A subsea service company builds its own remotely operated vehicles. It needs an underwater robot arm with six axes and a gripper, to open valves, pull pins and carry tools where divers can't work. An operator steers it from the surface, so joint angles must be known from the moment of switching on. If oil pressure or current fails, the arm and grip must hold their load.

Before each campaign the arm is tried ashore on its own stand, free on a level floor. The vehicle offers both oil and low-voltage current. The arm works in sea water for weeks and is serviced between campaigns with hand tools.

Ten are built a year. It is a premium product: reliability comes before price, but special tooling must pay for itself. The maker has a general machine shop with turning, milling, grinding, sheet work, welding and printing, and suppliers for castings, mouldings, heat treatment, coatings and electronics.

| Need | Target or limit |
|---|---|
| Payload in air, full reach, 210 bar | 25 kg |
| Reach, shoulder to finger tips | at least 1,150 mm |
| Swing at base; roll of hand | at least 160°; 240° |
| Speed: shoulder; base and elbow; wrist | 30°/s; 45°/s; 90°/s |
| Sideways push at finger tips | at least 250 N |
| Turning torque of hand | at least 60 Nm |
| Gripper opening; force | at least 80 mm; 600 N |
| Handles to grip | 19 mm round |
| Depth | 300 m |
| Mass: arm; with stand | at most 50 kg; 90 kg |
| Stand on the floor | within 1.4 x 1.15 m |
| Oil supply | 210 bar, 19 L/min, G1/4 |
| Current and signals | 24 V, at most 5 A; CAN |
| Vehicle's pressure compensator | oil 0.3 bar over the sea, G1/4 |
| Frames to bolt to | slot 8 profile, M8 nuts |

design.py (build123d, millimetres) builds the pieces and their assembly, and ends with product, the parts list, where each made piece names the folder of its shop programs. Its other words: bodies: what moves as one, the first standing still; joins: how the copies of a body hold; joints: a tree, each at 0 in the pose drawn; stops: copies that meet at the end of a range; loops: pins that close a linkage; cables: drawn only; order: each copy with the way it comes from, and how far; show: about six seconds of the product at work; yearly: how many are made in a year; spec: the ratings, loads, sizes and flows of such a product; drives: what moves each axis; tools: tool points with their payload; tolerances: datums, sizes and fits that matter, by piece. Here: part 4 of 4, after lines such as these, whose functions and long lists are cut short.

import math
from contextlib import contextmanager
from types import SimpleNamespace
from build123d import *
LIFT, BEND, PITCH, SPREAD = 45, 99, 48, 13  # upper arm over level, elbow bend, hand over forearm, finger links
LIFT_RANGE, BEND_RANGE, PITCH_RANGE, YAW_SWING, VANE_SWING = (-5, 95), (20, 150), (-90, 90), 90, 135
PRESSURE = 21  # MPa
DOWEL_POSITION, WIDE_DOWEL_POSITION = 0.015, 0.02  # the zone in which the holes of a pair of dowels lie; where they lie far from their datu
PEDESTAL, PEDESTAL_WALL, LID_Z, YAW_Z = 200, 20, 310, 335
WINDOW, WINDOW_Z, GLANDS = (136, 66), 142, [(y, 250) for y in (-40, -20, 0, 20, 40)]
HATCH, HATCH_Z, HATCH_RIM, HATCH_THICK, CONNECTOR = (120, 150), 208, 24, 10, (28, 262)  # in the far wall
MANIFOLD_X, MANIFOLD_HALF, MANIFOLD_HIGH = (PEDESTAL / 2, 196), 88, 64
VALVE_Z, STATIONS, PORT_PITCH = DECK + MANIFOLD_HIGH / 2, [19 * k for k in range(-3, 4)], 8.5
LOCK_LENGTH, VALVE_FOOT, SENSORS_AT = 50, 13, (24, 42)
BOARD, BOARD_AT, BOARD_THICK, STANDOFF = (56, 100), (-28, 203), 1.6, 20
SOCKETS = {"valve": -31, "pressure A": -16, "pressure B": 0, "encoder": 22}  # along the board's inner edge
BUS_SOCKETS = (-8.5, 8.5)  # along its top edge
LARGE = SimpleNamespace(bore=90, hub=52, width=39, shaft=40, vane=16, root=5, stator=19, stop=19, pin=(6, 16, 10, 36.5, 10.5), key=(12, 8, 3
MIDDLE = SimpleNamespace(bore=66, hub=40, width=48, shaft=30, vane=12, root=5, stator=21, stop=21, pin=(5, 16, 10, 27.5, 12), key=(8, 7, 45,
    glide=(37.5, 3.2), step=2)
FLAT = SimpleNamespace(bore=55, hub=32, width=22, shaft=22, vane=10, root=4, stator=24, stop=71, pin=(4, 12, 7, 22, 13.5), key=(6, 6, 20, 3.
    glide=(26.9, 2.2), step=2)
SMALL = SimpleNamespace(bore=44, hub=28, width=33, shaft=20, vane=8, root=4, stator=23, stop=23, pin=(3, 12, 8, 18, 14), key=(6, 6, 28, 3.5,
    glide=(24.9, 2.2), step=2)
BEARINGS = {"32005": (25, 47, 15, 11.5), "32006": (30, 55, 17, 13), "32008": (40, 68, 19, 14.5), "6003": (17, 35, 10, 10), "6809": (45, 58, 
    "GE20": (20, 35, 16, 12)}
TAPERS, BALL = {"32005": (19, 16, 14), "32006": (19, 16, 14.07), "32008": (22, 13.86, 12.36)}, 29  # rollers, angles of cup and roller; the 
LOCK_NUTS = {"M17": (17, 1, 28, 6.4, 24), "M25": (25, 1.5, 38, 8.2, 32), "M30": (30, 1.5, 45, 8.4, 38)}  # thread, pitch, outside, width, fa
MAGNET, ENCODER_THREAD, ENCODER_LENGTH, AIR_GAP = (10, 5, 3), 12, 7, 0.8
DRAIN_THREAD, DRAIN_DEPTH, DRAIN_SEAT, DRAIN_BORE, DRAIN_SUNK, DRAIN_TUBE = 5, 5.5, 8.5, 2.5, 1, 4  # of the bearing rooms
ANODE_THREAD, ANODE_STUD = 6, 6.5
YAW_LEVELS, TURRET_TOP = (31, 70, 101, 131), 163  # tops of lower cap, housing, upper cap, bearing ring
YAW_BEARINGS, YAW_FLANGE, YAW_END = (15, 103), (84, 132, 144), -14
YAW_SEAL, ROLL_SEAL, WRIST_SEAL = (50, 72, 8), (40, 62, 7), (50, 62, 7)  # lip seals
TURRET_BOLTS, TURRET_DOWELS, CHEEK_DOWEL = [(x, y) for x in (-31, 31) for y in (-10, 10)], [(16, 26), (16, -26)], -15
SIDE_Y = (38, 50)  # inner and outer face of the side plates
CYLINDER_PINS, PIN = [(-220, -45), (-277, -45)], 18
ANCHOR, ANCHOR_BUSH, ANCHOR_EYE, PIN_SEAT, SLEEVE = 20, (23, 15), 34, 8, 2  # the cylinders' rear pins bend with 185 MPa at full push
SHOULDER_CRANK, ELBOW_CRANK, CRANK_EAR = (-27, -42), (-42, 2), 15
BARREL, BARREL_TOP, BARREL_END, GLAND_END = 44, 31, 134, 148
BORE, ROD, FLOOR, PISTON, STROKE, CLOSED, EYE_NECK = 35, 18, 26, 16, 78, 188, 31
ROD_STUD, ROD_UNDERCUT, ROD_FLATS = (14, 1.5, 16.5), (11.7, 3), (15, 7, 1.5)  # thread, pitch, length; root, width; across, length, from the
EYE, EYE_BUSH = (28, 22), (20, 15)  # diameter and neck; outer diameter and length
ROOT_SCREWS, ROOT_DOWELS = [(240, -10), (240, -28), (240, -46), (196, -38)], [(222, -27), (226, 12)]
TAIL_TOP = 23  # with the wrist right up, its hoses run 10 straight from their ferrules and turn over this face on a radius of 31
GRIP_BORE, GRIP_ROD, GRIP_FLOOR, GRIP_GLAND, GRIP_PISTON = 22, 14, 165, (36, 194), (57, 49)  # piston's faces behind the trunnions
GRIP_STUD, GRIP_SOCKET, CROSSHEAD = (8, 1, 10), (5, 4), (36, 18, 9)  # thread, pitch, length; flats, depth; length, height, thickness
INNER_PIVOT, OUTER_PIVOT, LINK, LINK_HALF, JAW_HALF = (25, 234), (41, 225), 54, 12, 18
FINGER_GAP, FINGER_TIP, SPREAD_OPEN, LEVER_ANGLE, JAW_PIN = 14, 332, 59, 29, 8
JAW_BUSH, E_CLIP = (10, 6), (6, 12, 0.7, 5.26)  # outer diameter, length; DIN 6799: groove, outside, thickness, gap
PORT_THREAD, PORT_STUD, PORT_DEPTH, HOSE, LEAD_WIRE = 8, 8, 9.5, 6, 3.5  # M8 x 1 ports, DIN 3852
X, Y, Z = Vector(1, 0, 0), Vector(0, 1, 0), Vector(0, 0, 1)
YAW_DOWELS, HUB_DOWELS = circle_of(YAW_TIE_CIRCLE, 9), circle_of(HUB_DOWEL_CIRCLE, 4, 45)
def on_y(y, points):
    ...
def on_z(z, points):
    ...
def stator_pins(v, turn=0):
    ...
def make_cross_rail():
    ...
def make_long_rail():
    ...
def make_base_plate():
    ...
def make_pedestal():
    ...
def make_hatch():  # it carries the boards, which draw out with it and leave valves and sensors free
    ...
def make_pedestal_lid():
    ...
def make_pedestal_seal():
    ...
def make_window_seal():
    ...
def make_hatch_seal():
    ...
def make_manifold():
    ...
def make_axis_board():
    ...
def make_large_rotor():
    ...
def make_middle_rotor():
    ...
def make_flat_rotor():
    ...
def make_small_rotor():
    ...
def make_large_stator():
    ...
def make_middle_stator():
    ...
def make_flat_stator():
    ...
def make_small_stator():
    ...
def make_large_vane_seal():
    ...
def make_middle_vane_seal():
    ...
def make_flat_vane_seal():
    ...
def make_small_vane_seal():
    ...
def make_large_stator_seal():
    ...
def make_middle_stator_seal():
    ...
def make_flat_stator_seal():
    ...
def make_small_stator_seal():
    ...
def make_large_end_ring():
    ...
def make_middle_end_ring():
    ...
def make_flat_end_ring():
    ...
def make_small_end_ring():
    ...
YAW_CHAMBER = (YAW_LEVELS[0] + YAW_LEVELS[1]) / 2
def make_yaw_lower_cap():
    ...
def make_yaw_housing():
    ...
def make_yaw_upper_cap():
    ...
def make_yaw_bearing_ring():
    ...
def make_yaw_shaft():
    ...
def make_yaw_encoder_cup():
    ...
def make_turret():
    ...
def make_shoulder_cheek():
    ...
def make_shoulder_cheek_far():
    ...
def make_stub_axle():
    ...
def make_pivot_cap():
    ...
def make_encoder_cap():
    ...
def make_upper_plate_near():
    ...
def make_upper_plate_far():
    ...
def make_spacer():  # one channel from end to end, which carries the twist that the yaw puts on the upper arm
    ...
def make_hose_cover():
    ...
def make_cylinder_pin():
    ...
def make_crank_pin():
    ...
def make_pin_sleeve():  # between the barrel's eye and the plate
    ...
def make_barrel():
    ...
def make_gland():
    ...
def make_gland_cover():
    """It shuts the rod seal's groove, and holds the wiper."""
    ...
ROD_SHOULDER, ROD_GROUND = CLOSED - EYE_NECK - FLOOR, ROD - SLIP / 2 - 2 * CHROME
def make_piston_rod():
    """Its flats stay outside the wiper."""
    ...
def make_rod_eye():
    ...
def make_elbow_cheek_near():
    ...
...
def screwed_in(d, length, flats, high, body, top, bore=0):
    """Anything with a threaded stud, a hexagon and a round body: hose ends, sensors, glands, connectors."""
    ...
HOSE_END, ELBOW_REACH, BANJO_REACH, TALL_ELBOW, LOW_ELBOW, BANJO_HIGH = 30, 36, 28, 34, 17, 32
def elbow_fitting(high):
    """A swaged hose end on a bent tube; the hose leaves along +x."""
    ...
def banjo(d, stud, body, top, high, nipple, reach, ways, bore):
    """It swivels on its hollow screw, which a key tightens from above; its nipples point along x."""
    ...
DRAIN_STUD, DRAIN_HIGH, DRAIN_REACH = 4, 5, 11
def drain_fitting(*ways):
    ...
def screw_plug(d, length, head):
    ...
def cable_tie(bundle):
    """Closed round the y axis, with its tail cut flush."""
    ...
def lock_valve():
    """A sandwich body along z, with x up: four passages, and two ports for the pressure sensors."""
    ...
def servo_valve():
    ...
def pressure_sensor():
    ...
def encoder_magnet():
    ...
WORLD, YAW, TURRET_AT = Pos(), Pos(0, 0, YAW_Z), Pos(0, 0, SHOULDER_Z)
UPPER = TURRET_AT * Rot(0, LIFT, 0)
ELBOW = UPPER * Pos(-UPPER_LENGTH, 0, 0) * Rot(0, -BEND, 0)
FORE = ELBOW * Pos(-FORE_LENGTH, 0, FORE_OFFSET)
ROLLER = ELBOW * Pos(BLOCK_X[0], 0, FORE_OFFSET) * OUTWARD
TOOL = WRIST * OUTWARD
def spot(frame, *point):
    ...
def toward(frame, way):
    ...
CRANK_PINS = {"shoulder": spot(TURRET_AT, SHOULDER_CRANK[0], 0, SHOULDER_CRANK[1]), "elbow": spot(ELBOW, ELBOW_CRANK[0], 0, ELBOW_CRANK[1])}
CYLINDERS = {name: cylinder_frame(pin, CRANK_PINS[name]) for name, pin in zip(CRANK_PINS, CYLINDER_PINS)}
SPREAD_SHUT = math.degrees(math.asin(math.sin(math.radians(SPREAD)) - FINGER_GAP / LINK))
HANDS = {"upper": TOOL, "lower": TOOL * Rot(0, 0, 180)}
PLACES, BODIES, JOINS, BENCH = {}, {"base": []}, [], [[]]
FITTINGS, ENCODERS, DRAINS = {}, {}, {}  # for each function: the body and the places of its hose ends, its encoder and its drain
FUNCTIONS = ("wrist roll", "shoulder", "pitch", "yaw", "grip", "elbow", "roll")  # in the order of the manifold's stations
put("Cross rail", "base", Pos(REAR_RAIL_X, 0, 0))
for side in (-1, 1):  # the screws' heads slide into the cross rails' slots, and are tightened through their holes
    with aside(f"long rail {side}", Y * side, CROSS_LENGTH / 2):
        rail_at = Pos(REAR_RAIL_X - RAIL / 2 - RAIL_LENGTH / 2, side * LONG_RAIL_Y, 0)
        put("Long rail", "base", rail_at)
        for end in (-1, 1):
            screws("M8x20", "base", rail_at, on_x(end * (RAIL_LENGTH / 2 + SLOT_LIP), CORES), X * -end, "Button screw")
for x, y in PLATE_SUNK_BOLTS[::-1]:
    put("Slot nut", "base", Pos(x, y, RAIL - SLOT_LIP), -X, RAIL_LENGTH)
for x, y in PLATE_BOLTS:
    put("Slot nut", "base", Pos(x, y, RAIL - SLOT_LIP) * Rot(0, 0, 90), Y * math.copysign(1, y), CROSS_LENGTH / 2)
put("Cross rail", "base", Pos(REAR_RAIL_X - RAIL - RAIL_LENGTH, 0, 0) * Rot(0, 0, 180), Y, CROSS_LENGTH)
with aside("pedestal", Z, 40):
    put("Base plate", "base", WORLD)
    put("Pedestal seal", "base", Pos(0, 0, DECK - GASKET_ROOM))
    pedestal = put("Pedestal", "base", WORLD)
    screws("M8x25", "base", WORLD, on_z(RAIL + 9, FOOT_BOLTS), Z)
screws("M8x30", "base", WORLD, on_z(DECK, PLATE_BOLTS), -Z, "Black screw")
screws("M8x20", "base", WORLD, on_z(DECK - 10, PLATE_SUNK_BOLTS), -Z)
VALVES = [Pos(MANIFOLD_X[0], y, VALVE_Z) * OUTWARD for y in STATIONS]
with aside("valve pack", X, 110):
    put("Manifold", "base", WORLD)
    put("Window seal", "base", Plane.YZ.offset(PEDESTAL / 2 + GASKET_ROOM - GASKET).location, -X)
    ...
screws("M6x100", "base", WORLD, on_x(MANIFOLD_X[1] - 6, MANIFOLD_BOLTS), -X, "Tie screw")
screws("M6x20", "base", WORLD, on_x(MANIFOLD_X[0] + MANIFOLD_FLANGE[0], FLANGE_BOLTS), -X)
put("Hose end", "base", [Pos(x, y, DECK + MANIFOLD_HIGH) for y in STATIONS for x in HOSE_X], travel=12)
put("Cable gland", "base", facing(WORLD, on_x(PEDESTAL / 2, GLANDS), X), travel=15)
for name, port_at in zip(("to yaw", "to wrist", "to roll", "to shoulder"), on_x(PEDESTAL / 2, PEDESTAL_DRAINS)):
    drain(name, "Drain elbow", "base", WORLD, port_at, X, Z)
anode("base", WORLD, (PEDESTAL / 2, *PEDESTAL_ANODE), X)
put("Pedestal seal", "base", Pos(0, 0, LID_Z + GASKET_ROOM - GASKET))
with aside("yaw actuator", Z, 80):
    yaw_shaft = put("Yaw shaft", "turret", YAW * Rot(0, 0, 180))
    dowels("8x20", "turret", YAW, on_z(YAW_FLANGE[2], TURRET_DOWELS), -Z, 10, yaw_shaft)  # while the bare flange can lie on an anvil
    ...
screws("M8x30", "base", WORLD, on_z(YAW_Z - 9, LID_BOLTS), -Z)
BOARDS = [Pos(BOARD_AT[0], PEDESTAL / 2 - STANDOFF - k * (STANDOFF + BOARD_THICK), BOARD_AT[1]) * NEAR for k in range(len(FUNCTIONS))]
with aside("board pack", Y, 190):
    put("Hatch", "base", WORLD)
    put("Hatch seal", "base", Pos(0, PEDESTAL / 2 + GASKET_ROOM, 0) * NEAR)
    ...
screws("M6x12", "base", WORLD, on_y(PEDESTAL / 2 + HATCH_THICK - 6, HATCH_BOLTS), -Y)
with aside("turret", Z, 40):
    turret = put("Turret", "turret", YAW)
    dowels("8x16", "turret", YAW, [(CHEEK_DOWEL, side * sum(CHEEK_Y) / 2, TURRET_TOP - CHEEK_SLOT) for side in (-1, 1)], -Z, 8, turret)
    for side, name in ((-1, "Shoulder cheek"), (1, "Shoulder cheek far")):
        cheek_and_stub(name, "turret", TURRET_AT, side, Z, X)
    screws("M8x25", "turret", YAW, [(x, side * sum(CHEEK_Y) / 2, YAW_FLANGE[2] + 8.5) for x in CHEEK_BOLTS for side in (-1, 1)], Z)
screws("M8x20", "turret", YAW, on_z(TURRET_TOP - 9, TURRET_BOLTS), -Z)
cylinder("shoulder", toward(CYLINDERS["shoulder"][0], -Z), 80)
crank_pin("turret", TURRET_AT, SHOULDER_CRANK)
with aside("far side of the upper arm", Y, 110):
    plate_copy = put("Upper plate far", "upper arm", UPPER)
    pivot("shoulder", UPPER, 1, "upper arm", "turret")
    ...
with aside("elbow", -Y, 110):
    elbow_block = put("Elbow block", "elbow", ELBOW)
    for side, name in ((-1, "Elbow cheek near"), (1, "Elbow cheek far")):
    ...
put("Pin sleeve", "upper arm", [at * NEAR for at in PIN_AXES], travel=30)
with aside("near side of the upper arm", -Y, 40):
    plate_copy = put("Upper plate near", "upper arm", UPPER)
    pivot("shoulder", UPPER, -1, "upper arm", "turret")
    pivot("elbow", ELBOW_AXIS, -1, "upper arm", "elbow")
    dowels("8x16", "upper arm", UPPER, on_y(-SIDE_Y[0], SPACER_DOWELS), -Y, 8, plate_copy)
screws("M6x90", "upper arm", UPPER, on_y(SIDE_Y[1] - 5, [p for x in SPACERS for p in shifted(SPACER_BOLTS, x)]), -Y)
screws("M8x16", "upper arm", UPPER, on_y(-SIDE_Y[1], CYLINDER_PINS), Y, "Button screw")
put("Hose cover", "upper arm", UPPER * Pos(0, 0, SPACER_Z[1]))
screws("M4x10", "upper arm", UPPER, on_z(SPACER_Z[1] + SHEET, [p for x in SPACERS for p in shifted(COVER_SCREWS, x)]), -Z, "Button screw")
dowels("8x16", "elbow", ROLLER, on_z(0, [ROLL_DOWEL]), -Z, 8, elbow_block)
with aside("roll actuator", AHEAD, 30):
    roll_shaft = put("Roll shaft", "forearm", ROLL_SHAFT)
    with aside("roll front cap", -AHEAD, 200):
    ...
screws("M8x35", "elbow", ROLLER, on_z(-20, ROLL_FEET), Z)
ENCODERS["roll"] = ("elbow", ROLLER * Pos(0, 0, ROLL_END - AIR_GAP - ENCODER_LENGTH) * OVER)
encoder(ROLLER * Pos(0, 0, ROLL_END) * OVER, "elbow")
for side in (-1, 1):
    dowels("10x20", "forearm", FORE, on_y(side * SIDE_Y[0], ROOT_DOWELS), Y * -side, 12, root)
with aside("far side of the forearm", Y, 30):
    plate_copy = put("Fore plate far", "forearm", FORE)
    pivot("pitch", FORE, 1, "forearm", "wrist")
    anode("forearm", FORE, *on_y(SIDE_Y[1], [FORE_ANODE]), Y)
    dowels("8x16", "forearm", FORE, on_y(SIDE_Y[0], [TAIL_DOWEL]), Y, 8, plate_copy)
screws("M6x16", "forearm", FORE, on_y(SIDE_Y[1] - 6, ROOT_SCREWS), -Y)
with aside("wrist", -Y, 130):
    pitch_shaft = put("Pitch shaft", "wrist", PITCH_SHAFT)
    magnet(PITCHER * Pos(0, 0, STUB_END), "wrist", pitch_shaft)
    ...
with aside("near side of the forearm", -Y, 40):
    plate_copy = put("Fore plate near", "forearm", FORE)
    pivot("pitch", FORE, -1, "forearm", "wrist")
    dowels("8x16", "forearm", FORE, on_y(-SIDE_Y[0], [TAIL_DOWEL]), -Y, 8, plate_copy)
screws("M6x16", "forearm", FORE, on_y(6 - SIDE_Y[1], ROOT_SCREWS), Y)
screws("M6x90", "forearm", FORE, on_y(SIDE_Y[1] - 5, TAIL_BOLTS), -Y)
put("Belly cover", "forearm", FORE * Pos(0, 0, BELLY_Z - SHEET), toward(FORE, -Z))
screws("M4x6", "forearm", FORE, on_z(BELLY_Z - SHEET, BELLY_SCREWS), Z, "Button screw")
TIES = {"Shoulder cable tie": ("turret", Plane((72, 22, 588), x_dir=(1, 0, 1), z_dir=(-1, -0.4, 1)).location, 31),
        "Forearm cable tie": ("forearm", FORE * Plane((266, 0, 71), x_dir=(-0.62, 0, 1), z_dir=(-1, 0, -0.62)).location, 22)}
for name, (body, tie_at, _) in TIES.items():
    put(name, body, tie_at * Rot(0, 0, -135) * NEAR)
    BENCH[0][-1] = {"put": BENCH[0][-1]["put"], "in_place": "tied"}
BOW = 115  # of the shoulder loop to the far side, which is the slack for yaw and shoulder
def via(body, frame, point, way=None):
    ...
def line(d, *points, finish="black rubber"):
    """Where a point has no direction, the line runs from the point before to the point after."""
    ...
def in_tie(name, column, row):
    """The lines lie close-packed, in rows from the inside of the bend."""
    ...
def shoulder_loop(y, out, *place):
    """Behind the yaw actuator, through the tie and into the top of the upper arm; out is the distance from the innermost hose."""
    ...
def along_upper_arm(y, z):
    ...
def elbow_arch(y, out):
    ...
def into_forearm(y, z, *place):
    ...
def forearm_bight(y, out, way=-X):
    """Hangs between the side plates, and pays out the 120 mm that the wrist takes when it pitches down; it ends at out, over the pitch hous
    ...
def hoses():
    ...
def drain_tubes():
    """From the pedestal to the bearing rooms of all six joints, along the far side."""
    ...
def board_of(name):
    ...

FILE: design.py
def into_socket(name, which, aside):
    """Down beside the stack and into the board's plug."""
    up = SOCKETS[which]
    return [via("base", board_of(name), (BOARD[0] / 2 + 13, up + 15, BOARD_THICK + 2.5 + aside), -Y),
        via("base", board_of(name), (BOARD[0] / 2 - 1, up, BOARD_THICK + 2.5), -X)]


def leads():
    """Valves and pressure sensors to their boards, and the bus along the stack. With the stack drawn out, where they are plugged in, they span 195 of their 250."""
    runs = []
    for name, at in zip(FUNCTIONS, VALVES):
        over = lambda x, y, z: via("base", WORLD, (x, (at.position.Y + board_of(name).position.Y) / 2 - 2 - y, z), -X)
        runs.append([via("base", at, (12, 0, LOCK_LENGTH + 24), X), via("base", WORLD, (42, at.position.Y - 5, 205), Z), over(30, 5, 276),
            *into_socket(name, "valve", 5)])
        for z, which, x, y in zip(SENSORS_AT, ("pressure A", "pressure B"), (46, 37), (-5, 0)):
            runs.append([via("base", at, (38.5, 0, z), X), over(x, y, 296), *into_socket(name, which, y)])
    bus = lambda board, k, way: via("base", board, (BUS_SOCKETS[k], BOARD[1] / 2 - 1, BOARD_THICK + 2.5), Y * way)
    runs += [[bus(a, 1, 1), via("base", a, (0, BOARD[1] / 2 + 15, 15)), bus(b, 0, -1)] for a, b in zip(BOARDS, BOARDS[1:])]
    runs.append([via("base", WORLD, (CONNECTOR[0], PEDESTAL / 2, CONNECTOR[1]), -Y), via("base", WORLD, (-5, 83, 275), -X), bus(BOARDS[0], 0, -1)])
    return [line(2.5, *run) for run in runs]


def encoder_cables():
    start = lambda body: via(ENCODERS[body][0], ENCODERS[body][1], (0, 0, 11), Z)

    def to_board(name, k):
        """Through its gland, and in a bight that lets the stack be drawn out."""
        y, z = GLANDS[k]
        between = lambda x, part, z, way: via("base", WORLD, (x, y + part * (board_of(name).position.Y - y), z), way)
        return [via("base", WORLD, (PEDESTAL / 2 + 26, y, z), -X), via("base", WORLD, (PEDESTAL / 2 - PEDESTAL_WALL - 1, y, z), -X), between(65, 0, 232, -Z),
            between(51, 0.2, 192, -X), between(38, 0.4, 240, Z), between(25, 0.8, 290, -X), *into_socket(name, "encoder", 0)]

    def down_the_arm(y, z, out, *place):
        ahead = [*shoulder_loop(y, out, *place), *along_upper_arm(y, z)]
        ahead[0] = via("base", WORLD, (157 + 1.15 * out, BOW + 1.8 * y, 425))
        return back(ahead) + [via("base", WORLD, (168 + 0.35 * out, BOW / 2 + 1.8 * y, 300))]

    back = lambda points: [(body, at, None if way is None else -way) for body, at, way in points[::-1]]
    runs = [[start("yaw"), via("base", WORLD, (20, -25, 280)), via("base", WORLD, (50, -50, 225), -Z), via("base", WORLD, (52, -20, 190), Y),
                via("base", WORLD, (42, 10, 225), Z), via("base", WORLD, (27, 11, 268), -X), *into_socket("yaw", "encoder", 0)],
            [start("shoulder"), via("turret", TURRET_AT, (45, 130, -20)), via("base", WORLD, (170, BOW + 65, 420)), via("base", WORLD, (175, 85, 285)),
                *to_board("shoulder", 1)],
            [start("elbow"), via("upper arm", UPPER, (-495, 100, 40)), via("upper arm", UPPER, (-480, 55, 88)), via("upper arm", UPPER, (-455, 24, 68)),
                *down_the_arm(20, 57, 20, 1.5, 1), *to_board("elbow", 3)],
            [start("roll"), via("elbow", ROLLER, (0, 0, -80), -Z), via("elbow", ELBOW, (58, 8, 50)), *down_the_arm(13, 57, 24, 0.5, 1), *to_board("roll", 4)],
            [start("pitch"), via("forearm", FORE, (40, 95, 25)), via("forearm", FORE, (125, 55, 74)), via("forearm", FORE, (205, 18, 68)),
                *back([*elbow_arch(12, 9), in_tie("Forearm cable tie", 0, 1.7)]), *down_the_arm(-12, 48, 60, -1, 2), *to_board("pitch", 2)],
            [start("wrist roll"), via("wrist", TOOL, (11, 0, 39), X), via("wrist", TOOL, (44, -18, 34)),
                *back([*elbow_arch(-25, 18), *into_forearm(-20, 42, 0, 0), *forearm_bight(-28, (94, -26, TAIL_TOP + 3))]), *down_the_arm(-19, 48, 16, -1.5, 1), *to_board("wrist roll", 0)]]
    return [line(LEAD_WIRE, *run) for run in runs]


# ======================================================================================================
# Parts list
OLIVE, BLACK, CLEAR, STAINLESS = "#62655f anodised", "#15161a anodised", "aluminium", "stainless steel"
SOFT_ALLOY, AUSTENITIC = "aluminium 6061-T6", "stainless steel 316"
HARD_ALLOY, MARTENSITIC = "aluminium 7075-T6", "stainless steel 420"
GRADES = {HARD_ALLOY: "aluminium 7075-T7351", MARTENSITIC: "stainless steel 17-4PH H1150"}
AGED_HRC = 32  # yield 725 MPa, and under the 350 HV that cathodic protection allows
SIZES = ("Large", "Middle", "Flat", "Small")
MADE = {
    ("aluminium 6063-T6", CLEAR): ["Cross rail", "Long rail"],
    (SOFT_ALLOY, CLEAR): ["Base plate"],
    (SOFT_ALLOY, "#e3e8ee paint"): ["Pedestal", "Pedestal lid", "Hatch"],
    (SOFT_ALLOY, OLIVE): ["Turret", "Upper plate near", "Upper plate far", "Spacer", "Elbow block", "Fore plate near", "Fore plate far", "Wrist block",
    "Yaw encoder cup", "Shoulder cheek", "Shoulder cheek far", "Elbow cheek near", "Elbow cheek far", "Forearm root", "Wrist cheek near", "Wrist cheek far"],
    (SOFT_ALLOY, "#737a7c anodised"): ["Pivot cap", "Encoder cap"],
    (SOFT_ALLOY, BLACK): ["Manifold", "Barrel"],
    (SOFT_ALLOY, "#c9b95a anodised"): ["Gland", "Gland cover"],
    (SOFT_ALLOY, "#a8202c anodised"): ["Wrist seal ring"],
    (HARD_ALLOY, OLIVE): ["Roll rear cap", "Roll front cap", "Pitch housing", "Pitch cover", "Wrist cap"],
    (HARD_ALLOY, BLACK): ["Yaw housing", "Yaw bearing ring", "Roll housing", "Wrist housing", "Wrist nose"],
    ("aluminium 5052-H32", OLIVE): ["Hose cover"],
    ("aluminium 5052-H32", BLACK): ["Belly cover"],
    (AUSTENITIC, STAINLESS): ["Yaw lower cap", "Yaw upper cap", "Wrist bearing ring", "Finger", "Finger link",
    *(f"{size} stator" for size in SIZES)],
    (MARTENSITIC, STAINLESS): ["Yaw shaft", "Roll shaft", "Pitch shaft", "Spindle", *(f"{size} rotor" for size in SIZES), "Stub axle", "Cylinder pin",
    "Crank pin", "Rod eye", "Root washer", "Wrist hub", "Grip piston", "Grip rod", "Palm", "Finger crank", "Jaw pin"],
    (MARTENSITIC, "chrome"): ["Piston rod"],
    ("phosphor bronze", "bronze"): ["Grip gland", "Grip trunnion"],
    ("acetal (POM)", "black plastic"): ["Pin sleeve"],
    ("rubber NBR", "black rubber"): ["Pedestal seal", "Window seal", "Hatch seal"],
    ("TPU", "blue plastic"): [f"{size} {kind}" for size in SIZES for kind in ("vane seal", "stator seal")],  # 93 Shore A
    ("PTFE", "white plastic"): [f"{size} end ring" for size in SIZES],
    ("FR4", "green plastic"): ["Axis board"],
}
IN_OIL = ["{}x{}".format(*v.pin) for v in (LARGE, MIDDLE, FLAT, SMALL)] + ["{}x{}x{}".format(*key) for key in (LARGE.key, MIDDLE.key, FLAT.key, SMALL.key, CHEEK_KEY)]
# Tie screws hold the oil in. Those of the yaw, which also bear the arm's moment, take 8 kN each of their preload of 13.5. The others press the steps
# with 270 to 300 MPa: roll 108 kN against 66 of oil, wrist pitch 88 against 49, wrist roll 66 against 31, with both chambers at full pressure.
# Every screw on the arm, the set screws, the lock nuts and the rods' threads are set with medium thread locker.
SCREW_STANDARDS = {"Cap screw": "ISO4762", "Tie screw": "ISO4762", "Black screw": "ISO4762", "Button screw": "ISO7380", "Set screw": "ISO4026"}
HARD_RINGS = ("31x2", "33x1.5", "45x1.5", "56x1.5", "66x2")  # on spigots, at the supply's pressure: 90 Shore A bridges their play of 0.04 to 0.1; the others are 70
BEARING_GRAMS = {"32005": (36, 74), "32006": (56, 114), "32008": (89, 181), "6003": (17, 22), "6809": (15, 25), "GE20": (32, 33)}


def threaded(male, d, pitch, a, b):
    return {"threads": [{"male": male, "d": d, "pitch": pitch, "from": [0, 0, a], "to": [0, 0, b]}]}


def unit(name, material, finish, grams, **more):
    return {"bought": name, "material": material, "finish": finish, "grams": grams, **more}


ROD_THREAD = {"Piston rod": threaded(True, *ROD_STUD[:2], ROD_SHOULDER + ROD_UNDERCUT[1], ROD_SHOULDER + ROD_STUD[2]),
    "Rod eye": threaded(False, *ROD_STUD[:2], -EYE_NECK, ROD_STUD[2] + 1 - EYE_NECK),
    "Grip piston": threaded(True, *GRIP_STUD[:2], 2 * GRIP_STUD[1] - GRIP_PISTON[1], GRIP_STUD[2] - GRIP_PISTON[1]),
    "Grip rod": threaded(False, *GRIP_STUD[:2], -GRIP_PISTON[1], GRIP_STUD[2] + 1.5 - GRIP_PISTON[1])}
STUD_THREAD, DRAIN_STUD_THREAD = threaded(True, PORT_THREAD, 1, 0, -PORT_STUD), threaded(True, DRAIN_THREAD, 0.8, 0, -DRAIN_STUD)
UNITS = {
    "Slot nut": unit("T-slot nut for profile, slot 8, M8, steel", "mild steel", "zinc steel", 12.6, **threaded(False, 8, 1.25, 1.2, -6.4)),
    "Screw plug": unit("screw plug DIN908 M10x1 with captive seal, stainless", AUSTENITIC, STAINLESS, 7.3, **threaded(True, 10, 1, 0, -8)),
    "Supply union": unit("straight hose union G1/4 to dash 4, with captive seal, 350 bar", AUSTENITIC, STAINLESS, 35, **threaded(True, 13.2, 1.337, 0, -11)),
    "Hose end": unit("plug-in swivel hose end DN3 in a screw-in cartridge M8x1 with captive seal, 350 bar", AUSTENITIC, STAINLESS, 14, **STUD_THREAD),
    "Tall hose elbow": unit("swaged hose elbow DN3, long drop, M8x1 swivel with captive seal, 350 bar", AUSTENITIC, STAINLESS, 22, **STUD_THREAD),
    "Low hose elbow": unit("swaged hose elbow DN3, short drop, M8x1 swivel with captive seal, 350 bar", AUSTENITIC, STAINLESS, 17, **STUD_THREAD),
    "Banjo hose end": unit("swaged banjo hose end DN3, long drop, hollow screw M8x1 with hexagon socket and captive seals, 350 bar", AUSTENITIC, STAINLESS, 48,
        **STUD_THREAD),
    "Drain elbow": unit("banjo elbow M5 for 4 mm tube, with captive seals, stainless", AUSTENITIC, STAINLESS, 4.2, **DRAIN_STUD_THREAD),
    "Drain tee": unit("banjo tee M5 for 4 mm tube, with captive seals, stainless", AUSTENITIC, STAINLESS, 4.5, **DRAIN_STUD_THREAD),
    "Vent valve": unit("bleed and relief valve M10x1 with captive seal, opens at 0.5 bar, stainless", AUSTENITIC, STAINLESS, 20, **threaded(True, 10, 1, 0, -8)),
    "Anode": unit("zinc anode 27 x 12 with M6 stud", "zinc", "zinc", 55, **threaded(True, ANODE_THREAD, 1, 0, -ANODE_STUD)),
    "Lock valve": unit("twin lock valve, piloted open by the supply, with two port reliefs of 240 bar, sandwich body with face O-rings and two gauge ports, 350 bar",
                       HARD_ALLOY, CLEAR, 110,
                       threads=[{"male": False, "d": 5, "pitch": 0.8, "from": [20.5, 0, z], "to": [15, 0, z]} for z in SENSORS_AT]),
    "Servo valve": unit("two-stage nozzle-flapper servo valve, 7 L/min, 210 bar, coil 24 V 20 mA, with face O-rings", AUSTENITIC, STAINLESS, 95),
    "Pressure sensor": unit("strain-gauge pressure sensor 12 x 18, M5, hexagon 10, range 210 bar, overload 420 bar, 5 V 5 mA", AUSTENITIC, STAINLESS, 11, **threaded(True, 5, 0.8, 0, -5)),
    "Encoder": unit("sealed on-axis magnetic encoder M12x1 with captive seal, absolute 19 bit, SSI, 5 V 30 mA", AUSTENITIC, STAINLESS, 14,
        **threaded(True, ENCODER_THREAD, 1, 0, -ENCODER_LENGTH)),
    "Encoder magnet": unit("diametric ring magnet potted in a brass carrier 10 x 3 x 5", "brass C360", "nickel", 2.9),
    "Standoff": unit("hexagon standoff M3 x 20, male-female, brass", "brass C360", "nickel", 3.7,
        threads=threaded(True, 3, 0.5, 0, -6)["threads"] + threaded(False, 3, 0.5, STANDOFF, STANDOFF - 7)["threads"]),
    "Cable gland": unit("subsea cable gland M12x1.5 with captive seal, for 3.5 mm cable", AUSTENITIC, STAINLESS, 16, **threaded(True, 12, 1.5, 0, -8)),
    "Underwater connector": unit("wet-mate bulkhead socket M16x1.5 with captive seal, 8 contacts, 24 V 5 A supply and CAN", "brass C360", "black rubber", 70,
        **threaded(True, 16, 1.5, 0, -HATCH_THICK)),
    "E-clip": {"bought": "DIN6799 6", "material": AUSTENITIC, "finish": STAINLESS},
    "Rod seal 18x26x5": unit("hydraulic rod seal 18 x 26 x 5, polyurethane u-cup, 400 bar", "polyurethane 93 shore a", "blue", 1.3),
    "Wiper 18x24x3": unit("press-in rod wiper 18 x 24 x 3, polyurethane in a stainless case", "polyurethane 93 shore a", "blue", 1.1),
    "Wiper 14x20x3": unit("press-in rod wiper 14 x 20 x 3, polyurethane in a stainless case", "polyurethane 93 shore a", "blue", 0.9),
    **{name: unit("cable tie for hose bundles, 200 long and 4.8 wide, black UV-stabilised nylon", "pa66", "black plastic", 1.45) for name in TIES},
    "Guide ring 35": unit("split guide ring 35 x 32 x 4, filled PTFE", "PTFE", "brown plastic", 1.2, flexible=True),
}


def listed(name):
    """The entry of a piece in the parts list."""
    for (material, finish), names in MADE.items():
        if name in names:
            return {"folder": name.lower().replace(" ", "_"), "material": material, "order_as": GRADES.get(material, material), "finish": finish,
                **ROD_THREAD.get(name, {})}
    if name in UNITS:
        return UNITS[name]
    kind, size = name.rsplit(" ", 1)
    if kind in SCREW_STANDARDS:
        return {"bought": f"{SCREW_STANDARDS[kind]} {size}", "material": AUSTENITIC + (", class 109 (900 MPa)" if kind == "Tie screw" else ", A4-80"),
            "finish": "blackened steel" if kind == "Black screw" else STAINLESS}
    if kind.startswith("Bearing"):
        code = kind.split()[1]
        title = "taper roller" if code in TAPERS else "stainless spherical plain" if code == "GE20" else "open stainless ball"
        return unit(f"{title} bearing {code}, " + " x ".join(map(str, BEARINGS[code][:3])),
            "bearing steel 100Cr6" if code in TAPERS else "stainless steel 440C", "ground steel", BEARING_GRAMS[code][size == "inner"])
    if kind == "Lock nut":
        d, pitch, outer, width, _ = LOCK_NUTS[size]
        return {"bought": f"prevailing-torque shaft nut M{d}x{pitch} with spring ring, {outer} x {width}", "material": "steel C45", "finish": "bright steel",
            **threaded(False, d, pitch, 0, width)}
    spaced = size.replace("x", " x ")
    steel, grade = ("hardened stainless", MARTENSITIC) if size in IN_OIL else ("cold-drawn stainless A4", AUSTENITIC)
    return {"O-ring": {"bought": f"ORING {size}", "material": "rubber NBR" + ", 90 Shore A" * (size in HARD_RINGS)},
            "Dowel": {"bought": f"dowel pin {size.replace('x', ' m6 x ')}, {steel}", "material": grade, "finish": STAINLESS},
            "Key": {"bought": f"parallel key DIN6885 A {spaced}, {steel}", "material": grade, "finish": STAINLESS},
            "Lip seal": {"bought": f"rotary shaft seal {spaced}, type A, nbr", "material": "rubber NBR", "finish": "black rubber"},
            "Glide ring": {"bought": f"glide ring seal for a {size} shaft, PTFE on NBR, 300 bar", "material": "rubber NBR", "finish": "brown plastic"},
            "Piston seal": {"bought": f"glide ring piston seal for a {size} bore, PTFE on NBR, 300 bar", "material": "rubber NBR", "finish": "brown plastic"},
            "Bush": {"bought": f"wrapped composite bush {spaced}, bronze-backed", "material": "bronze strip with PTFE lining", "finish": "bronze"}}[kind]


def hinge(name, on, moves, frame, axis, limits=None, point=(0, 0, 0), kind="hinge"):
    return {"name": name, "type": kind, "on": on, "moves": moves, "at": list(spot(frame, *point)), "axis": list(toward(frame, axis)),
        **({"range": [round(v, 2) for v in limits]} if limits else {})}


def vane_torque(v):
    """What seals and bushes leave of it."""
    return (1 - VANE_FRICTION) * PRESSURE * v.width * (v.bore ** 2 - v.hub ** 2) / 8000


def crank_torques(name, frame, crank, *angles):
    pins = [spot(frame * Rot(0, angle, 0), crank[0], 0, crank[1]) for angle in angles]
    lever = min((pin - frame.position).cross((pin - CYLINDERS[name][0].position).normalized()).length for pin in pins)
    return [(1 - PISTON_FRICTION) * PUSH * r / 1000 for r in (lever, math.hypot(*crank))]


def drive(joint, by, speed, rated, peak=None):
    """Oil can stall for good, so rated is peak unless a lever or a drag makes it less. No brakes: the lock valves hold."""
    return {"joint": joint, "by": by, "rated": round(rated), "peak": round(peak or rated), "speed": speed, "brake": False}


VANE_FRICTION, PISTON_FRICTION, FEED_DRAG = 0.13, 0.1, 15  # the drag, in N m, is of the grip's rotary feed while it grips
PUSH, GRIP_PULL = PRESSURE * math.pi * BORE ** 2 / 4, PRESSURE * math.pi * (GRIP_BORE ** 2 - GRIP_ROD ** 2) / 4
GRIP_TRAVEL = [trunnion_at(a) - trunnion_at(SPREAD) for a in (SPREAD_SHUT, SPREAD_OPEN)]


def dowelled(holes, *levels, on=on_z, zone=DOWEL_POSITION):
    """Pairs of holes for round dowels, each pair finished in one set-up and held closely to its distance."""
    return {"features": [{"at": [round(v, 2) for v in at], "position": zone} for level in levels for at in on(level, holes)]}


def copies(name, piece):
    return [place * piece for place in PLACES[name]]


if __name__ == "__main__":
    assembly = Compound(children=[
        *copies("Cross rail", make_cross_rail()),  # Cross rail
        *copies("Long rail", make_long_rail()),  # Long rail
        *copies("Base plate", make_base_plate()),  # Base plate
        *copies("Pedestal seal", make_pedestal_seal()),  # Pedestal seal
        *copies("Pedestal", make_pedestal()),  # Pedestal
        *copies("Manifold", make_manifold()),  # Manifold
        *copies("Window seal", make_window_seal()),  # Window seal
        *copies("Yaw shaft", make_yaw_shaft()),  # Yaw shaft
        *copies("Yaw bearing ring", make_yaw_bearing_ring()),  # Yaw bearing ring
        *copies("Yaw upper cap", make_yaw_upper_cap()),  # Yaw upper cap
        *copies("Large end ring", make_large_end_ring()),  # Large end ring
        *copies("Large rotor", make_large_rotor()),  # Large rotor
        *copies("Large vane seal", make_large_vane_seal()),  # Large vane seal
        *copies("Yaw housing", make_yaw_housing()),  # Yaw housing
        *copies("Large stator", make_large_stator()),  # Large stator
        *copies("Large stator seal", make_large_stator_seal()),  # Large stator seal
        *copies("Yaw lower cap", make_yaw_lower_cap()),  # Yaw lower cap
        *copies("Yaw encoder cup", make_yaw_encoder_cup()),  # Yaw encoder cup
        *copies("Pedestal lid", make_pedestal_lid()),  # Pedestal lid
        *copies("Hatch", make_hatch()),  # Hatch
        *copies("Hatch seal", make_hatch_seal()),  # Hatch seal
        *copies("Axis board", make_axis_board()),  # Axis board
        *copies("Turret", make_turret()),  # Turret
        *copies("Shoulder cheek", make_shoulder_cheek()),  # Shoulder cheek
        *copies("Shoulder cheek far", make_shoulder_cheek_far()),  # Shoulder cheek far
        *copies("Stub axle", make_stub_axle()),  # Stub axle
        *copies("Barrel", make_barrel()),  # Barrel
        *copies("Piston rod", make_piston_rod()),  # Piston rod
        *copies("Gland", make_gland()),  # Gland
        *copies("Gland cover", make_gland_cover()),  # Gland cover
        *copies("Rod eye", make_rod_eye()),  # Rod eye
        *copies("Crank pin", make_crank_pin()),  # Crank pin
        *copies("Upper plate far", make_upper_plate_far()),  # Upper plate far
        *copies("Encoder cap", make_encoder_cap()),  # Encoder cap
        *copies("Spacer", make_spacer()),  # Spacer
        *copies("Cylinder pin", make_cylinder_pin()),  # Cylinder pin
        *copies("Pin sleeve", make_pin_sleeve()),  # Pin sleeve
        *copies("Elbow block", make_elbow_block()),  # Elbow block
        *copies("Elbow cheek near", make_elbow_cheek_near()),  # Elbow cheek near
        *copies("Elbow cheek far", make_elbow_cheek_far()),  # Elbow cheek far
        *copies("Upper plate near", make_upper_plate_near()),  # Upper plate near
        *copies("Pivot cap", make_pivot_cap()),  # Pivot cap
        *copies("Hose cover", make_hose_cover()),  # Hose cover
        *copies("Roll shaft", make_roll_shaft()),  # Roll shaft
        *copies("Roll front cap", make_roll_front_cap()),  # Roll front cap
        *copies("Middle end ring", make_middle_end_ring()),  # Middle end ring
        *copies("Middle rotor", make_middle_rotor()),  # Middle rotor
        *copies("Middle vane seal", make_middle_vane_seal()),  # Middle vane seal
        *copies("Roll housing", make_roll_housing()),  # Roll housing
        *copies("Middle stator", make_middle_stator()),  # Middle stator
        *copies("Middle stator seal", make_middle_stator_seal()),  # Middle stator seal
        *copies("Roll rear cap", make_roll_rear_cap()),  # Roll rear cap
        *copies("Forearm root", make_forearm_root()),  # Forearm root
        *copies("Root washer", make_root_washer()),  # Root washer
        *copies("Fore plate far", make_fore_plate_far()),  # Fore plate far
        *copies("Pitch shaft", make_pitch_shaft()),  # Pitch shaft
        *copies("Flat rotor", make_flat_rotor()),  # Flat rotor
        *copies("Flat vane seal", make_flat_vane_seal()),  # Flat vane seal
        *copies("Pitch housing", make_pitch_housing()),  # Pitch housing
        *copies("Flat stator", make_flat_stator()),  # Flat stator
        *copies("Flat stator seal", make_flat_stator_seal()),  # Flat stator seal
        *copies("Pitch cover", make_pitch_cover()),  # Pitch cover
        *copies("Flat end ring", make_flat_end_ring()),  # Flat end ring
        *copies("Wrist cheek far", make_wrist_cheek_far()),  # Wrist cheek far
        *copies("Wrist cheek near", make_wrist_cheek_near()),  # Wrist cheek near
        *copies("Wrist hub", make_wrist_hub()),  # Wrist hub
        *copies("Spindle", make_spindle()),  # Spindle

        *copies("Wrist seal ring", make_wrist_seal_ring()),  # Wrist seal ring
        *copies("Wrist bearing ring", make_wrist_bearing_ring()),  # Wrist bearing ring
        *copies("Wrist nose", make_wrist_nose()),  # Wrist nose
        *copies("Small end ring", make_small_end_ring()),  # Small end ring
        *copies("Small rotor", make_small_rotor()),  # Small rotor
        *copies("Small vane seal", make_small_vane_seal()),  # Small vane seal
        *copies("Wrist housing", make_wrist_housing()),  # Wrist housing
        *copies("Small stator", make_small_stator()),  # Small stator
        *copies("Small stator seal", make_small_stator_seal()),  # Small stator seal
        *copies("Wrist cap", make_wrist_cap()),  # Wrist cap
        *copies("Wrist block", make_wrist_block()),  # Wrist block
        *copies("Grip piston", make_grip_piston()),  # Grip piston
        *copies("Grip gland", make_grip_gland()),  # Grip gland
        *copies("Grip rod", make_grip_rod()),  # Grip rod
        *copies("Grip trunnion", make_grip_trunnion()),  # Grip trunnion
        *copies("Palm", make_palm()),  # Palm
        *copies("Finger crank", make_finger_crank()),  # Finger crank
        *copies("Finger link", make_finger_link()),  # Finger link
        *copies("Finger", make_finger()),  # Finger
        *copies("Jaw pin", make_jaw_pin()),  # Jaw pin
        *copies("Fore plate near", make_fore_plate_near()),  # Fore plate near
        *copies("Belly cover", make_belly_cover()),  # Belly cover
        *copies("Anode", screwed_in(ANODE_THREAD, ANODE_STUD, 27, 9, 26, 12)),  # Anode
        *copies("Banjo hose end", banjo(PORT_THREAD, PORT_STUD, 13, BANJO_HIGH + 7, BANJO_HIGH, 8.5, BANJO_REACH, [1], 3)),  # Banjo hose end
        *copies("Bearing 32005 inner", inner_ring("32005")),  # Bearing 32005 inner
        *copies("Bearing 32005 outer", outer_ring("32005")),  # Bearing 32005 outer
        *copies("Bearing 32006 inner", inner_ring("32006")),  # Bearing 32006 inner
        *copies("Bearing 32006 outer", outer_ring("32006")),  # Bearing 32006 outer
        *copies("Bearing 32008 inner", inner_ring("32008")),  # Bearing 32008 inner
        *copies("Bearing 32008 outer", outer_ring("32008")),  # Bearing 32008 outer
        *copies("Bearing 6003 inner", inner_ring("6003")),  # Bearing 6003 inner
        *copies("Bearing 6003 outer", outer_ring("6003")),  # Bearing 6003 outer
        *copies("Bearing 6809 inner", inner_ring("6809")),  # Bearing 6809 inner
        *copies("Bearing 6809 outer", outer_ring("6809")),  # Bearing 6809 outer
        *copies("Bearing GE20 inner", spherical_ring(True)),  # Bearing GE20 inner
        *copies("Bearing GE20 outer", spherical_ring(False)),  # Bearing GE20 outer
        *copies("Black screw M8x30", cap_screw(8, 30)),  # Black screw M8x30
        *copies("Bush 18x20x15", wrapped_bush(PIN, *EYE_BUSH)),  # Bush 18x20x15
        *copies("Bush 20x22x10", wrapped_bush(20, 22, 10)),  # Bush 20x22x10
        *copies("Bush 20x23x15", wrapped_bush(ANCHOR, *ANCHOR_BUSH)),  # Bush 20x23x15
        *copies("Bush 22x25x10", wrapped_bush(22, 25, 10)),  # Bush 22x25x10
        *copies("Bush 30x34x15", wrapped_bush(30, 34, 15)),  # Bush 30x34x15
        *copies("Bush 8x10x6", wrapped_bush(JAW_PIN, *JAW_BUSH)),  # Bush 8x10x6
        *copies("Button screw M4x10", button_screw(4, 10)),  # Button screw M4x10
        *copies("Button screw M4x6", button_screw(4, 6)),  # Button screw M4x6
        *copies("Button screw M8x16", button_screw(8, 16)),  # Button screw M8x16
        *copies("Button screw M8x20", button_screw(8, 20)),  # Button screw M8x20
        *copies("Cable gland", screwed_in(12, 8, 15, 5, 14, 20, LEAD_WIRE)),  # Cable gland
        *copies("Cap screw M12x30", cap_screw(12, 30)),  # Cap screw M12x30
        *copies("Cap screw M3x16", cap_screw(3, 16)),  # Cap screw M3x16
        *copies("Cap screw M3x6", cap_screw(3, 6)),  # Cap screw M3x6
        *copies("Cap screw M4x16", cap_screw(4, 16)),  # Cap screw M4x16
        *copies("Cap screw M4x70", cap_screw(4, 70)),  # Cap screw M4x70
        *copies("Cap screw M5x10", cap_screw(5, 10)),  # Cap screw M5x10
        *copies("Cap screw M5x16", cap_screw(5, 16)),  # Cap screw M5x16
        *copies("Cap screw M6x12", cap_screw(6, 12)),  # Cap screw M6x12
        *copies("Cap screw M6x16", cap_screw(6, 16)),  # Cap screw M6x16
        *copies("Cap screw M6x20", cap_screw(6, 20)),  # Cap screw M6x20
        *copies("Cap screw M6x25", cap_screw(6, 25)),  # Cap screw M6x25
        *copies("Cap screw M6x90", cap_screw(6, 90)),  # Cap screw M6x90
        *copies("Cap screw M8x20", cap_screw(8, 20)),  # Cap screw M8x20
        *copies("Cap screw M8x25", cap_screw(8, 25)),  # Cap screw M8x25
        *copies("Cap screw M8x30", cap_screw(8, 30)),  # Cap screw M8x30
        *copies("Cap screw M8x35", cap_screw(8, 35)),  # Cap screw M8x35
        *copies("Dowel 10x20", dowel(10, 20)),  # Dowel 10x20
        *copies("Dowel 3x12", dowel(3, 12)),  # Dowel 3x12
        *copies("Dowel 4x12", dowel(4, 12)),  # Dowel 4x12
        *copies("Dowel 5x10", dowel(5, 10)),  # Dowel 5x10
        *copies("Dowel 5x16", dowel(5, 16)),  # Dowel 5x16
        *copies("Dowel 5x8", dowel(5, 8)),  # Dowel 5x8
        *copies("Dowel 6x16", dowel(6, 16)),  # Dowel 6x16
        *copies("Dowel 6x60", dowel(6, 60)),  # Dowel 6x60
        *copies("Dowel 8x16", dowel(8, 16)),  # Dowel 8x16
        *copies("Dowel 8x20", dowel(8, 20)),  # Dowel 8x20
        *copies("Drain elbow", drain_fitting(1)),  # Drain elbow
        *copies("Drain tee", drain_fitting(1, -1)),  # Drain tee
        *copies("E-clip", e_clip()),  # E-clip
        *copies("Encoder", screwed_in(ENCODER_THREAD, ENCODER_LENGTH, 14, 5, 7, 11)),  # Encoder
        *copies("Encoder magnet", encoder_magnet()),  # Encoder magnet
        *copies("Forearm cable tie", cable_tie(TIES["Forearm cable tie"][2])),  # Forearm cable tie
        *copies("Glide ring 14", glide_ring(GRIP_ROD, GRIP_ROD + 4.9, 2.2)),  # Glide ring 14
        *copies("Glide ring 20", glide_ring(SMALL.shaft, *SMALL.glide)),  # Glide ring 20
        *copies("Glide ring 22", glide_ring(FLAT.shaft, *FLAT.glide)),  # Glide ring 22
        *copies("Glide ring 30", glide_ring(MIDDLE.shaft, *MIDDLE.glide)),  # Glide ring 30
        *copies("Glide ring 40", glide_ring(LARGE.shaft, *LARGE.glide)),  # Glide ring 40
        *copies("Glide ring 45", glide_ring(HEAD, HEAD + 4.9, 2.2)),  # Glide ring 45
        *copies("Guide ring 35", guide_ring(BORE - 3, BORE, 4)),  # Guide ring 35
        *copies("Hose end", screwed_in(PORT_THREAD, PORT_STUD, 12, 10, 8.5, HOSE_END, 3)),  # Hose end
        *copies("Key 10x8x32", parallel_key(10, 8, 32)),  # Key 10x8x32
        *copies("Key 12x8x36", parallel_key(12, 8, 36)),  # Key 12x8x36
        *copies("Key 6x6x16", parallel_key(6, 6, 16)),  # Key 6x6x16
        *copies("Key 6x6x20", parallel_key(6, 6, 20)),  # Key 6x6x20
        *copies("Key 6x6x28", parallel_key(6, 6, 28)),  # Key 6x6x28
        *copies("Key 8x7x45", parallel_key(8, 7, 45)),  # Key 8x7x45
        *copies("Lip seal 30x40x7", lip_seal(30, 40, 7)),  # Lip seal 30x40x7
        *copies("Lip seal 40x62x7", lip_seal(*ROLL_SEAL)),  # Lip seal 40x62x7
        *copies("Lip seal 50x62x7", lip_seal(50, 62, 7)),  # Lip seal 50x62x7
        *copies("Lip seal 50x72x8", lip_seal(50, 72, 8)),  # Lip seal 50x72x8
        *copies("Lock nut M17", lock_nut("M17")),  # Lock nut M17
        *copies("Lock nut M25", lock_nut("M25")),  # Lock nut M25
        *copies("Lock nut M30", lock_nut("M30")),  # Lock nut M30
        *copies("Lock valve", lock_valve()),  # Lock valve
        *copies("Low hose elbow", elbow_fitting(LOW_ELBOW)),  # Low hose elbow
        *copies("O-ring 104x2", o_ring(104, 2)),  # O-ring 104x2
        *copies("O-ring 24x1.5", o_ring(24, 1.5)),  # O-ring 24x1.5
        *copies("O-ring 28x1.5", o_ring(28, 1.5)),  # O-ring 28x1.5
        *copies("O-ring 31x2", o_ring(31, 2)),  # O-ring 31x2
        *copies("O-ring 33x1.5", o_ring(33, 1.5)),  # O-ring 33x1.5
        *copies("O-ring 33x2", o_ring(33, 2)),  # O-ring 33x2
        *copies("O-ring 36x1.5", o_ring(36, 1.5)),  # O-ring 36x1.5
        *copies("O-ring 39x1.5", o_ring(39, 1.5)),  # O-ring 39x1.5
        *copies("O-ring 45x1.5", o_ring(45, 1.5)),  # O-ring 45x1.5
        *copies("O-ring 48x1.5", o_ring(48, 1.5)),  # O-ring 48x1.5
        *copies("O-ring 53x1.5", o_ring(53, 1.5)),  # O-ring 53x1.5
        *copies("O-ring 56x1.5", o_ring(56, 1.5)),  # O-ring 56x1.5
        *copies("O-ring 61x1.5", o_ring(61, 1.5)),  # O-ring 61x1.5
        *copies("O-ring 66x2", o_ring(66, 2)),  # O-ring 66x2
        *copies("O-ring 77x1.5", o_ring(77, 1.5)),  # O-ring 77x1.5
        *copies("O-ring 94x1.5", o_ring(94, 1.5)),  # O-ring 94x1.5
        *copies("Piston seal 22", glide_ring(GRIP_BORE - 7.5, GRIP_BORE, 3.2)),  # Piston seal 22
        *copies("Piston seal 35", glide_ring(BORE - 7.5, BORE, 3.2)),  # Piston seal 35
        *copies("Pressure sensor", pressure_sensor()),  # Pressure sensor
        *copies("Rod seal 18x26x5", rod_seal(ROD, ROD + 8, 5)),  # Rod seal 18x26x5
        *copies("Screw plug", screw_plug(10, 8, 14)),  # Screw plug
        *copies("Servo valve", servo_valve()),  # Servo valve
        *copies("Set screw M5x5", set_screw(5, 5)),  # Set screw M5x5
        *copies("Shoulder cable tie", cable_tie(TIES["Shoulder cable tie"][2])),  # Shoulder cable tie
        *copies("Slot nut", slot_nut()),  # Slot nut
        *copies("Standoff", standoff()),  # Standoff
        *copies("Supply union", screwed_in(13.2, 11, 19, 7, 11, 21, 5)),  # Supply union
        *copies("Tall hose elbow", elbow_fitting(TALL_ELBOW)),  # Tall hose elbow
        *copies("Tie screw M4x35", cap_screw(4, 35)),  # Tie screw M4x35
        *copies("Tie screw M4x16", cap_screw(4, 16)),  # Tie screw M4x16
        *copies("Tie screw M5x25", cap_screw(5, 25)),  # Tie screw M5x25
        *copies("Tie screw M5x55", cap_screw(5, 55)),  # Tie screw M5x55
        *copies("Tie screw M6x100", cap_screw(6, 100)),  # Tie screw M6x100
        *copies("Tie screw M6x35", cap_screw(6, 35)),  # Tie screw M6x35
        *copies("Tie screw M6x40", cap_screw(6, 40)),  # Tie screw M6x40
        *copies("Underwater connector", screwed_in(16, HATCH_THICK, 22, 8, 20, 32)),  # Underwater connector
        *copies("Vent valve", screwed_in(10, 8, 14, 6, 12, 20)),  # Vent valve
        *copies("Wiper 14x20x3", wiper(GRIP_ROD)),  # Wiper 14x20x3
        *copies("Wiper 18x24x3", wiper(ROD)),  # Wiper 18x24x3
    ])

product = {
    "name": "Servo-hydraulic underwater arm",
    "yearly": 10,
    "pieces": {name: listed(name) for name in PLACES},
    "bodies": BODIES,
    "joins": JOINS,
    "joints": [
        hinge("yaw", "base", "turret", YAW, Z, (-YAW_SWING, YAW_SWING)),
        hinge("shoulder", "turret", "upper arm", UPPER, Y, [a - LIFT for a in LIFT_RANGE]),
        hinge("elbow", "upper arm", "elbow", ELBOW, Y, [BEND - a for a in BEND_RANGE[::-1]]),
        hinge("forearm roll", "elbow", "forearm", ROLLER, Z, (-VANE_SWING, VANE_SWING)),
        hinge("wrist pitch", "forearm", "wrist", FORE, Y, [a - PITCH for a in PITCH_RANGE]),
        hinge("wrist roll", "wrist", "hand", TOOL, Z, (-VANE_SWING, VANE_SWING)),
        hinge("grip", "hand", "grip piston", GRIP, Z, GRIP_TRAVEL, kind="slide"),
        *[joint for name, (frame, length) in CYLINDERS.items() for joint in (
            hinge(f"{name} cylinder", "upper arm", f"{name} barrel", frame, Y),
            hinge(f"{name} stroke", f"{name} barrel", f"{name} rod", frame, Z, point=(0, 0, GLAND_END), kind="slide"))],
        *[joint for name, hand in HANDS.items() for joint in (
            hinge(f"{name} crank", "hand", f"{name} crank", hand, Y, point=(INNER_PIVOT[0], 0, INNER_PIVOT[1])),
            hinge(f"{name} fork", f"{name} crank", f"{name} trunnion", TRUNNIONS[name], X, kind="slide"),
            hinge(f"{name} link", "hand", f"{name} link", hand, Y, point=(OUTER_PIVOT[0], 0, OUTER_PIVOT[1])),
            hinge(f"{name} finger", f"{name} crank", f"{name} finger", hand, Y, point=(KNUCKLE[0], 0, KNUCKLE[1])))],
    ],
    "loops": [
        {"between": ["shoulder rod", "turret"], "at": list(CRANK_PINS["shoulder"]), "axis": [0, 1, 0]},
        {"between": ["elbow rod", "elbow"], "at": list(CRANK_PINS["elbow"]), "axis": [0, 1, 0]},
        *[loop for name, hand in HANDS.items() for loop in (
            {"between": [f"{name} trunnion", "grip piston"], "at": list(TRUNNIONS[name].position), "axis": [0, 1, 0]},
            {"between": [f"{name} link", f"{name} finger"], "at": list(spot(hand, KNUCKLE[0] + OUTER_KNUCKLE[0], 0, KNUCKLE[1] + OUTER_KNUCKLE[1])),
                "axis": [0, 1, 0]})],
    ],
    "stops": [{"joint": "grip", "at": round(GRIP_TRAVEL[0], 2), "between": ["Finger-1", "Finger-2"]},
        {"joint": "grip", "at": round(GRIP_TRAVEL[1], 2), "between": ["Grip piston-1", "Grip gland-1"]}],
    "drives": [  # each cylinder lifts with its full bore, through a crank: the shoulder is rated with the arm level, the elbow at both ends
        drive("yaw", yaw_housing + yaw_rotor, 45, vane_torque(LARGE)),
        drive("shoulder", ["Barrel-1", "Piston rod-1"], 30, *crank_torques("shoulder", TURRET_AT, SHOULDER_CRANK, LIFT)),
        drive("elbow", ["Barrel-2", "Piston rod-2"], 45, *crank_torques("elbow", ELBOW, ELBOW_CRANK, *(BEND - a for a in BEND_RANGE))),
        drive("forearm roll", roll_housing + roll_rotor, 90, vane_torque(MIDDLE)),
        drive("wrist pitch", pitch_housing + pitch_rotor, 90, vane_torque(FLAT)),
        drive("wrist roll", wrist_housing + wrist_rotor, 90, vane_torque(SMALL) - FEED_DRAG, vane_torque(SMALL)),
        drive("grip", spindle + grip_piston, 14, (1 - PISTON_FRICTION) * GRIP_PULL),
    ],
    # The stand is for trials and stands free. Lugs on turret and bearing ring keep the yaw, whose vane swings 270 degrees, to the half circle over the rails.
    # Beyond 45 degrees to either side, with the rated load at full reach, the stand has about 90 N m or 10 J to spare. There the controller reads the load's
    # moment from the shoulder's pressure sensors and lifts no more than is rated, and holds shoulder and elbow to 30 degrees/s² and to 8 degrees/s,
    # so that even the stop button, which shuts the valves at once, leaves only 0.5 J. In service the arm is bolted to its vehicle.
    "tools": [{"on": "Palm-1", "at": list(spot(TOOL, 0, 0, FINGER_TIP - 30)), "payload_kg": 25}],
    # Oil: 210 bar, 19 L/min from the power pack, which has the relief valve and the filter, at the manifold's two G1/4 unions.
    # Each station's servo valve (7 L/min, of which an axis takes 2 at most) feeds two DN3 hoses through its lock valve, which the supply's
    # pressure holds open, so that loads are lowered smoothly; its port reliefs let a joint give way at 240 bar, to a knock or to warming oil.
    # Case oil, for 300 m of water: the pedestal and, through 4 mm tubes, the bearing rooms of all six joints are filled under vacuum, and the
    # vehicle's compensator, at the hatch's G1/4 union, keeps them 0.3 bar over the sea. That is all that a lip seal bears, and what the glide
    # rings weep drains the same way. The vent valve opens at 0.5 bar. Five zinc anodes, one on each barrel, guard the aluminium against the stainless steel.
    # 24 V 1 A, logic: from the pendant's supply through the underwater connector and the bus cable (1 A a core, 2 A a plug) to the seven axis boards.
    # 24 V 0.2 A, valves: a second core of the same cable. Each board has a resettable fuse of 0.2 A in either supply.
    # The pendant's stop button cuts the valves' supply and dumps the power pack's pressure; the lock valves then shut and hold the arm and the grip.
    # 5 V 0.5 A and 3.3 V 0.1 A: made on each board, for its encoder (30 mA), two pressure sensors (5 mA each), processor and CAN transceiver.
    # Each servo valve (20 mA) hangs on the bridge of its board, each pressure sensor on an analogue input, each encoder on the SSI port. There are no brakes or fans.
    # Hoses and encoder cables slide in the spacer's notch, and are long enough for all joints at their ends at once.
    "cables": hoses() + drain_tubes() + encoder_cables() + leads(),
    "order": BENCH[0],
    "tolerances": {
        "Yaw shaft": dowelled([(-x, y) for x, y in TURRET_DOWELS], YAW_FLANGE[2] - 2),
        "Turret": dowelled(TURRET_DOWELS, YAW_FLANGE[2] + 2),
        **{f"{size} stator": dowelled(stator_pins(v), 2 - v.width / 2, v.width / 2 - 2) for size, v in zip(SIZES, (LARGE, MIDDLE, FLAT, SMALL))},
        "Yaw lower cap": dowelled(stator_pins(LARGE) + YAW_DOWELS, YAW_LEVELS[0] - 2, zone=WIDE_DOWEL_POSITION),
        "Yaw upper cap": dowelled(stator_pins(LARGE) + YAW_DOWELS, YAW_LEVELS[1] + 2, zone=WIDE_DOWEL_POSITION),
        "Yaw housing": dowelled(YAW_DOWELS, YAW_CHAMBER, zone=WIDE_DOWEL_POSITION),
        "Roll rear cap": dowelled(stator_pins(MIDDLE, 90), ROLL_WALLS[0] - 2),
        "Roll front cap": dowelled(stator_pins(MIDDLE, 90), ROLL_WALLS[1] + 2),
        "Pitch cover": dowelled(stator_pins(FLAT), FLAT.width / 2 + 2),
        "Wrist cap": dowelled(stator_pins(SMALL), WRIST_WALLS[0] - 2),
        "Wrist nose": dowelled(stator_pins(SMALL), WRIST_WALLS[1] + 2),
        "Forearm root": dowelled(ROOT_DOWELS, 2 - SIDE_Y[0], SIDE_Y[0] - 2, on=on_y, zone=WIDE_DOWEL_POSITION),
        "Fore plate near": dowelled(ROOT_DOWELS, -SIDE_Y[0] - 2, on=on_y),
        "Fore plate far": dowelled(ROOT_DOWELS, SIDE_Y[0] + 2, on=on_y),
        "together": [["Wrist hub", "Wrist cheek far"], ["Wrist hub", "Wrist cheek near"]],
    },
    "show": [
        {"move": {"yaw": 35, "shoulder": -20, "elbow": 8, "wrist pitch": -45, "grip": 14}, "seconds": 1.4},
        {"move": {"grip": 0}, "seconds": 0.6},
        {"move": {"yaw": 0, "shoulder": 15, "elbow": 25, "forearm roll": 60, "wrist pitch": 10, "wrist roll": -70}, "seconds": 1.4},
        {"move": {"yaw": -50, "shoulder": -15, "elbow": 10, "forearm roll": -20, "wrist pitch": -50, "wrist roll": 70}, "seconds": 1.6},
        {"move": {"grip": 14}, "seconds": 0.5},
        {"move": {"yaw": 0, "shoulder": 0, "elbow": 0, "forearm roll": 0, "wrist pitch": 0, "wrist roll": 0, "grip": 0}, "seconds": 1.3},
    ],
    "spec": {
        "grams": 80000,
        "volts": 24,
        "loads": [
            *({"in": f"{name}-1", "bar": 10 * PRESSURE} for name in ("Manifold", "Yaw housing", "Barrel", "Roll housing", "Pitch housing", "Wrist housing")),
            {"in": "Pedestal-1", "bar": 1},  # over the sea's: its leak test
        ],
        "flows": [{"of": "oil", "bar": 10 * PRESSURE, "in": [x, MANIFOLD_HALF - 15, z], "out": [MANIFOLD_X[0] + 2, STATIONS[0], z], "bore": 3.5}
            for x, z in GALLERIES],
    },
}
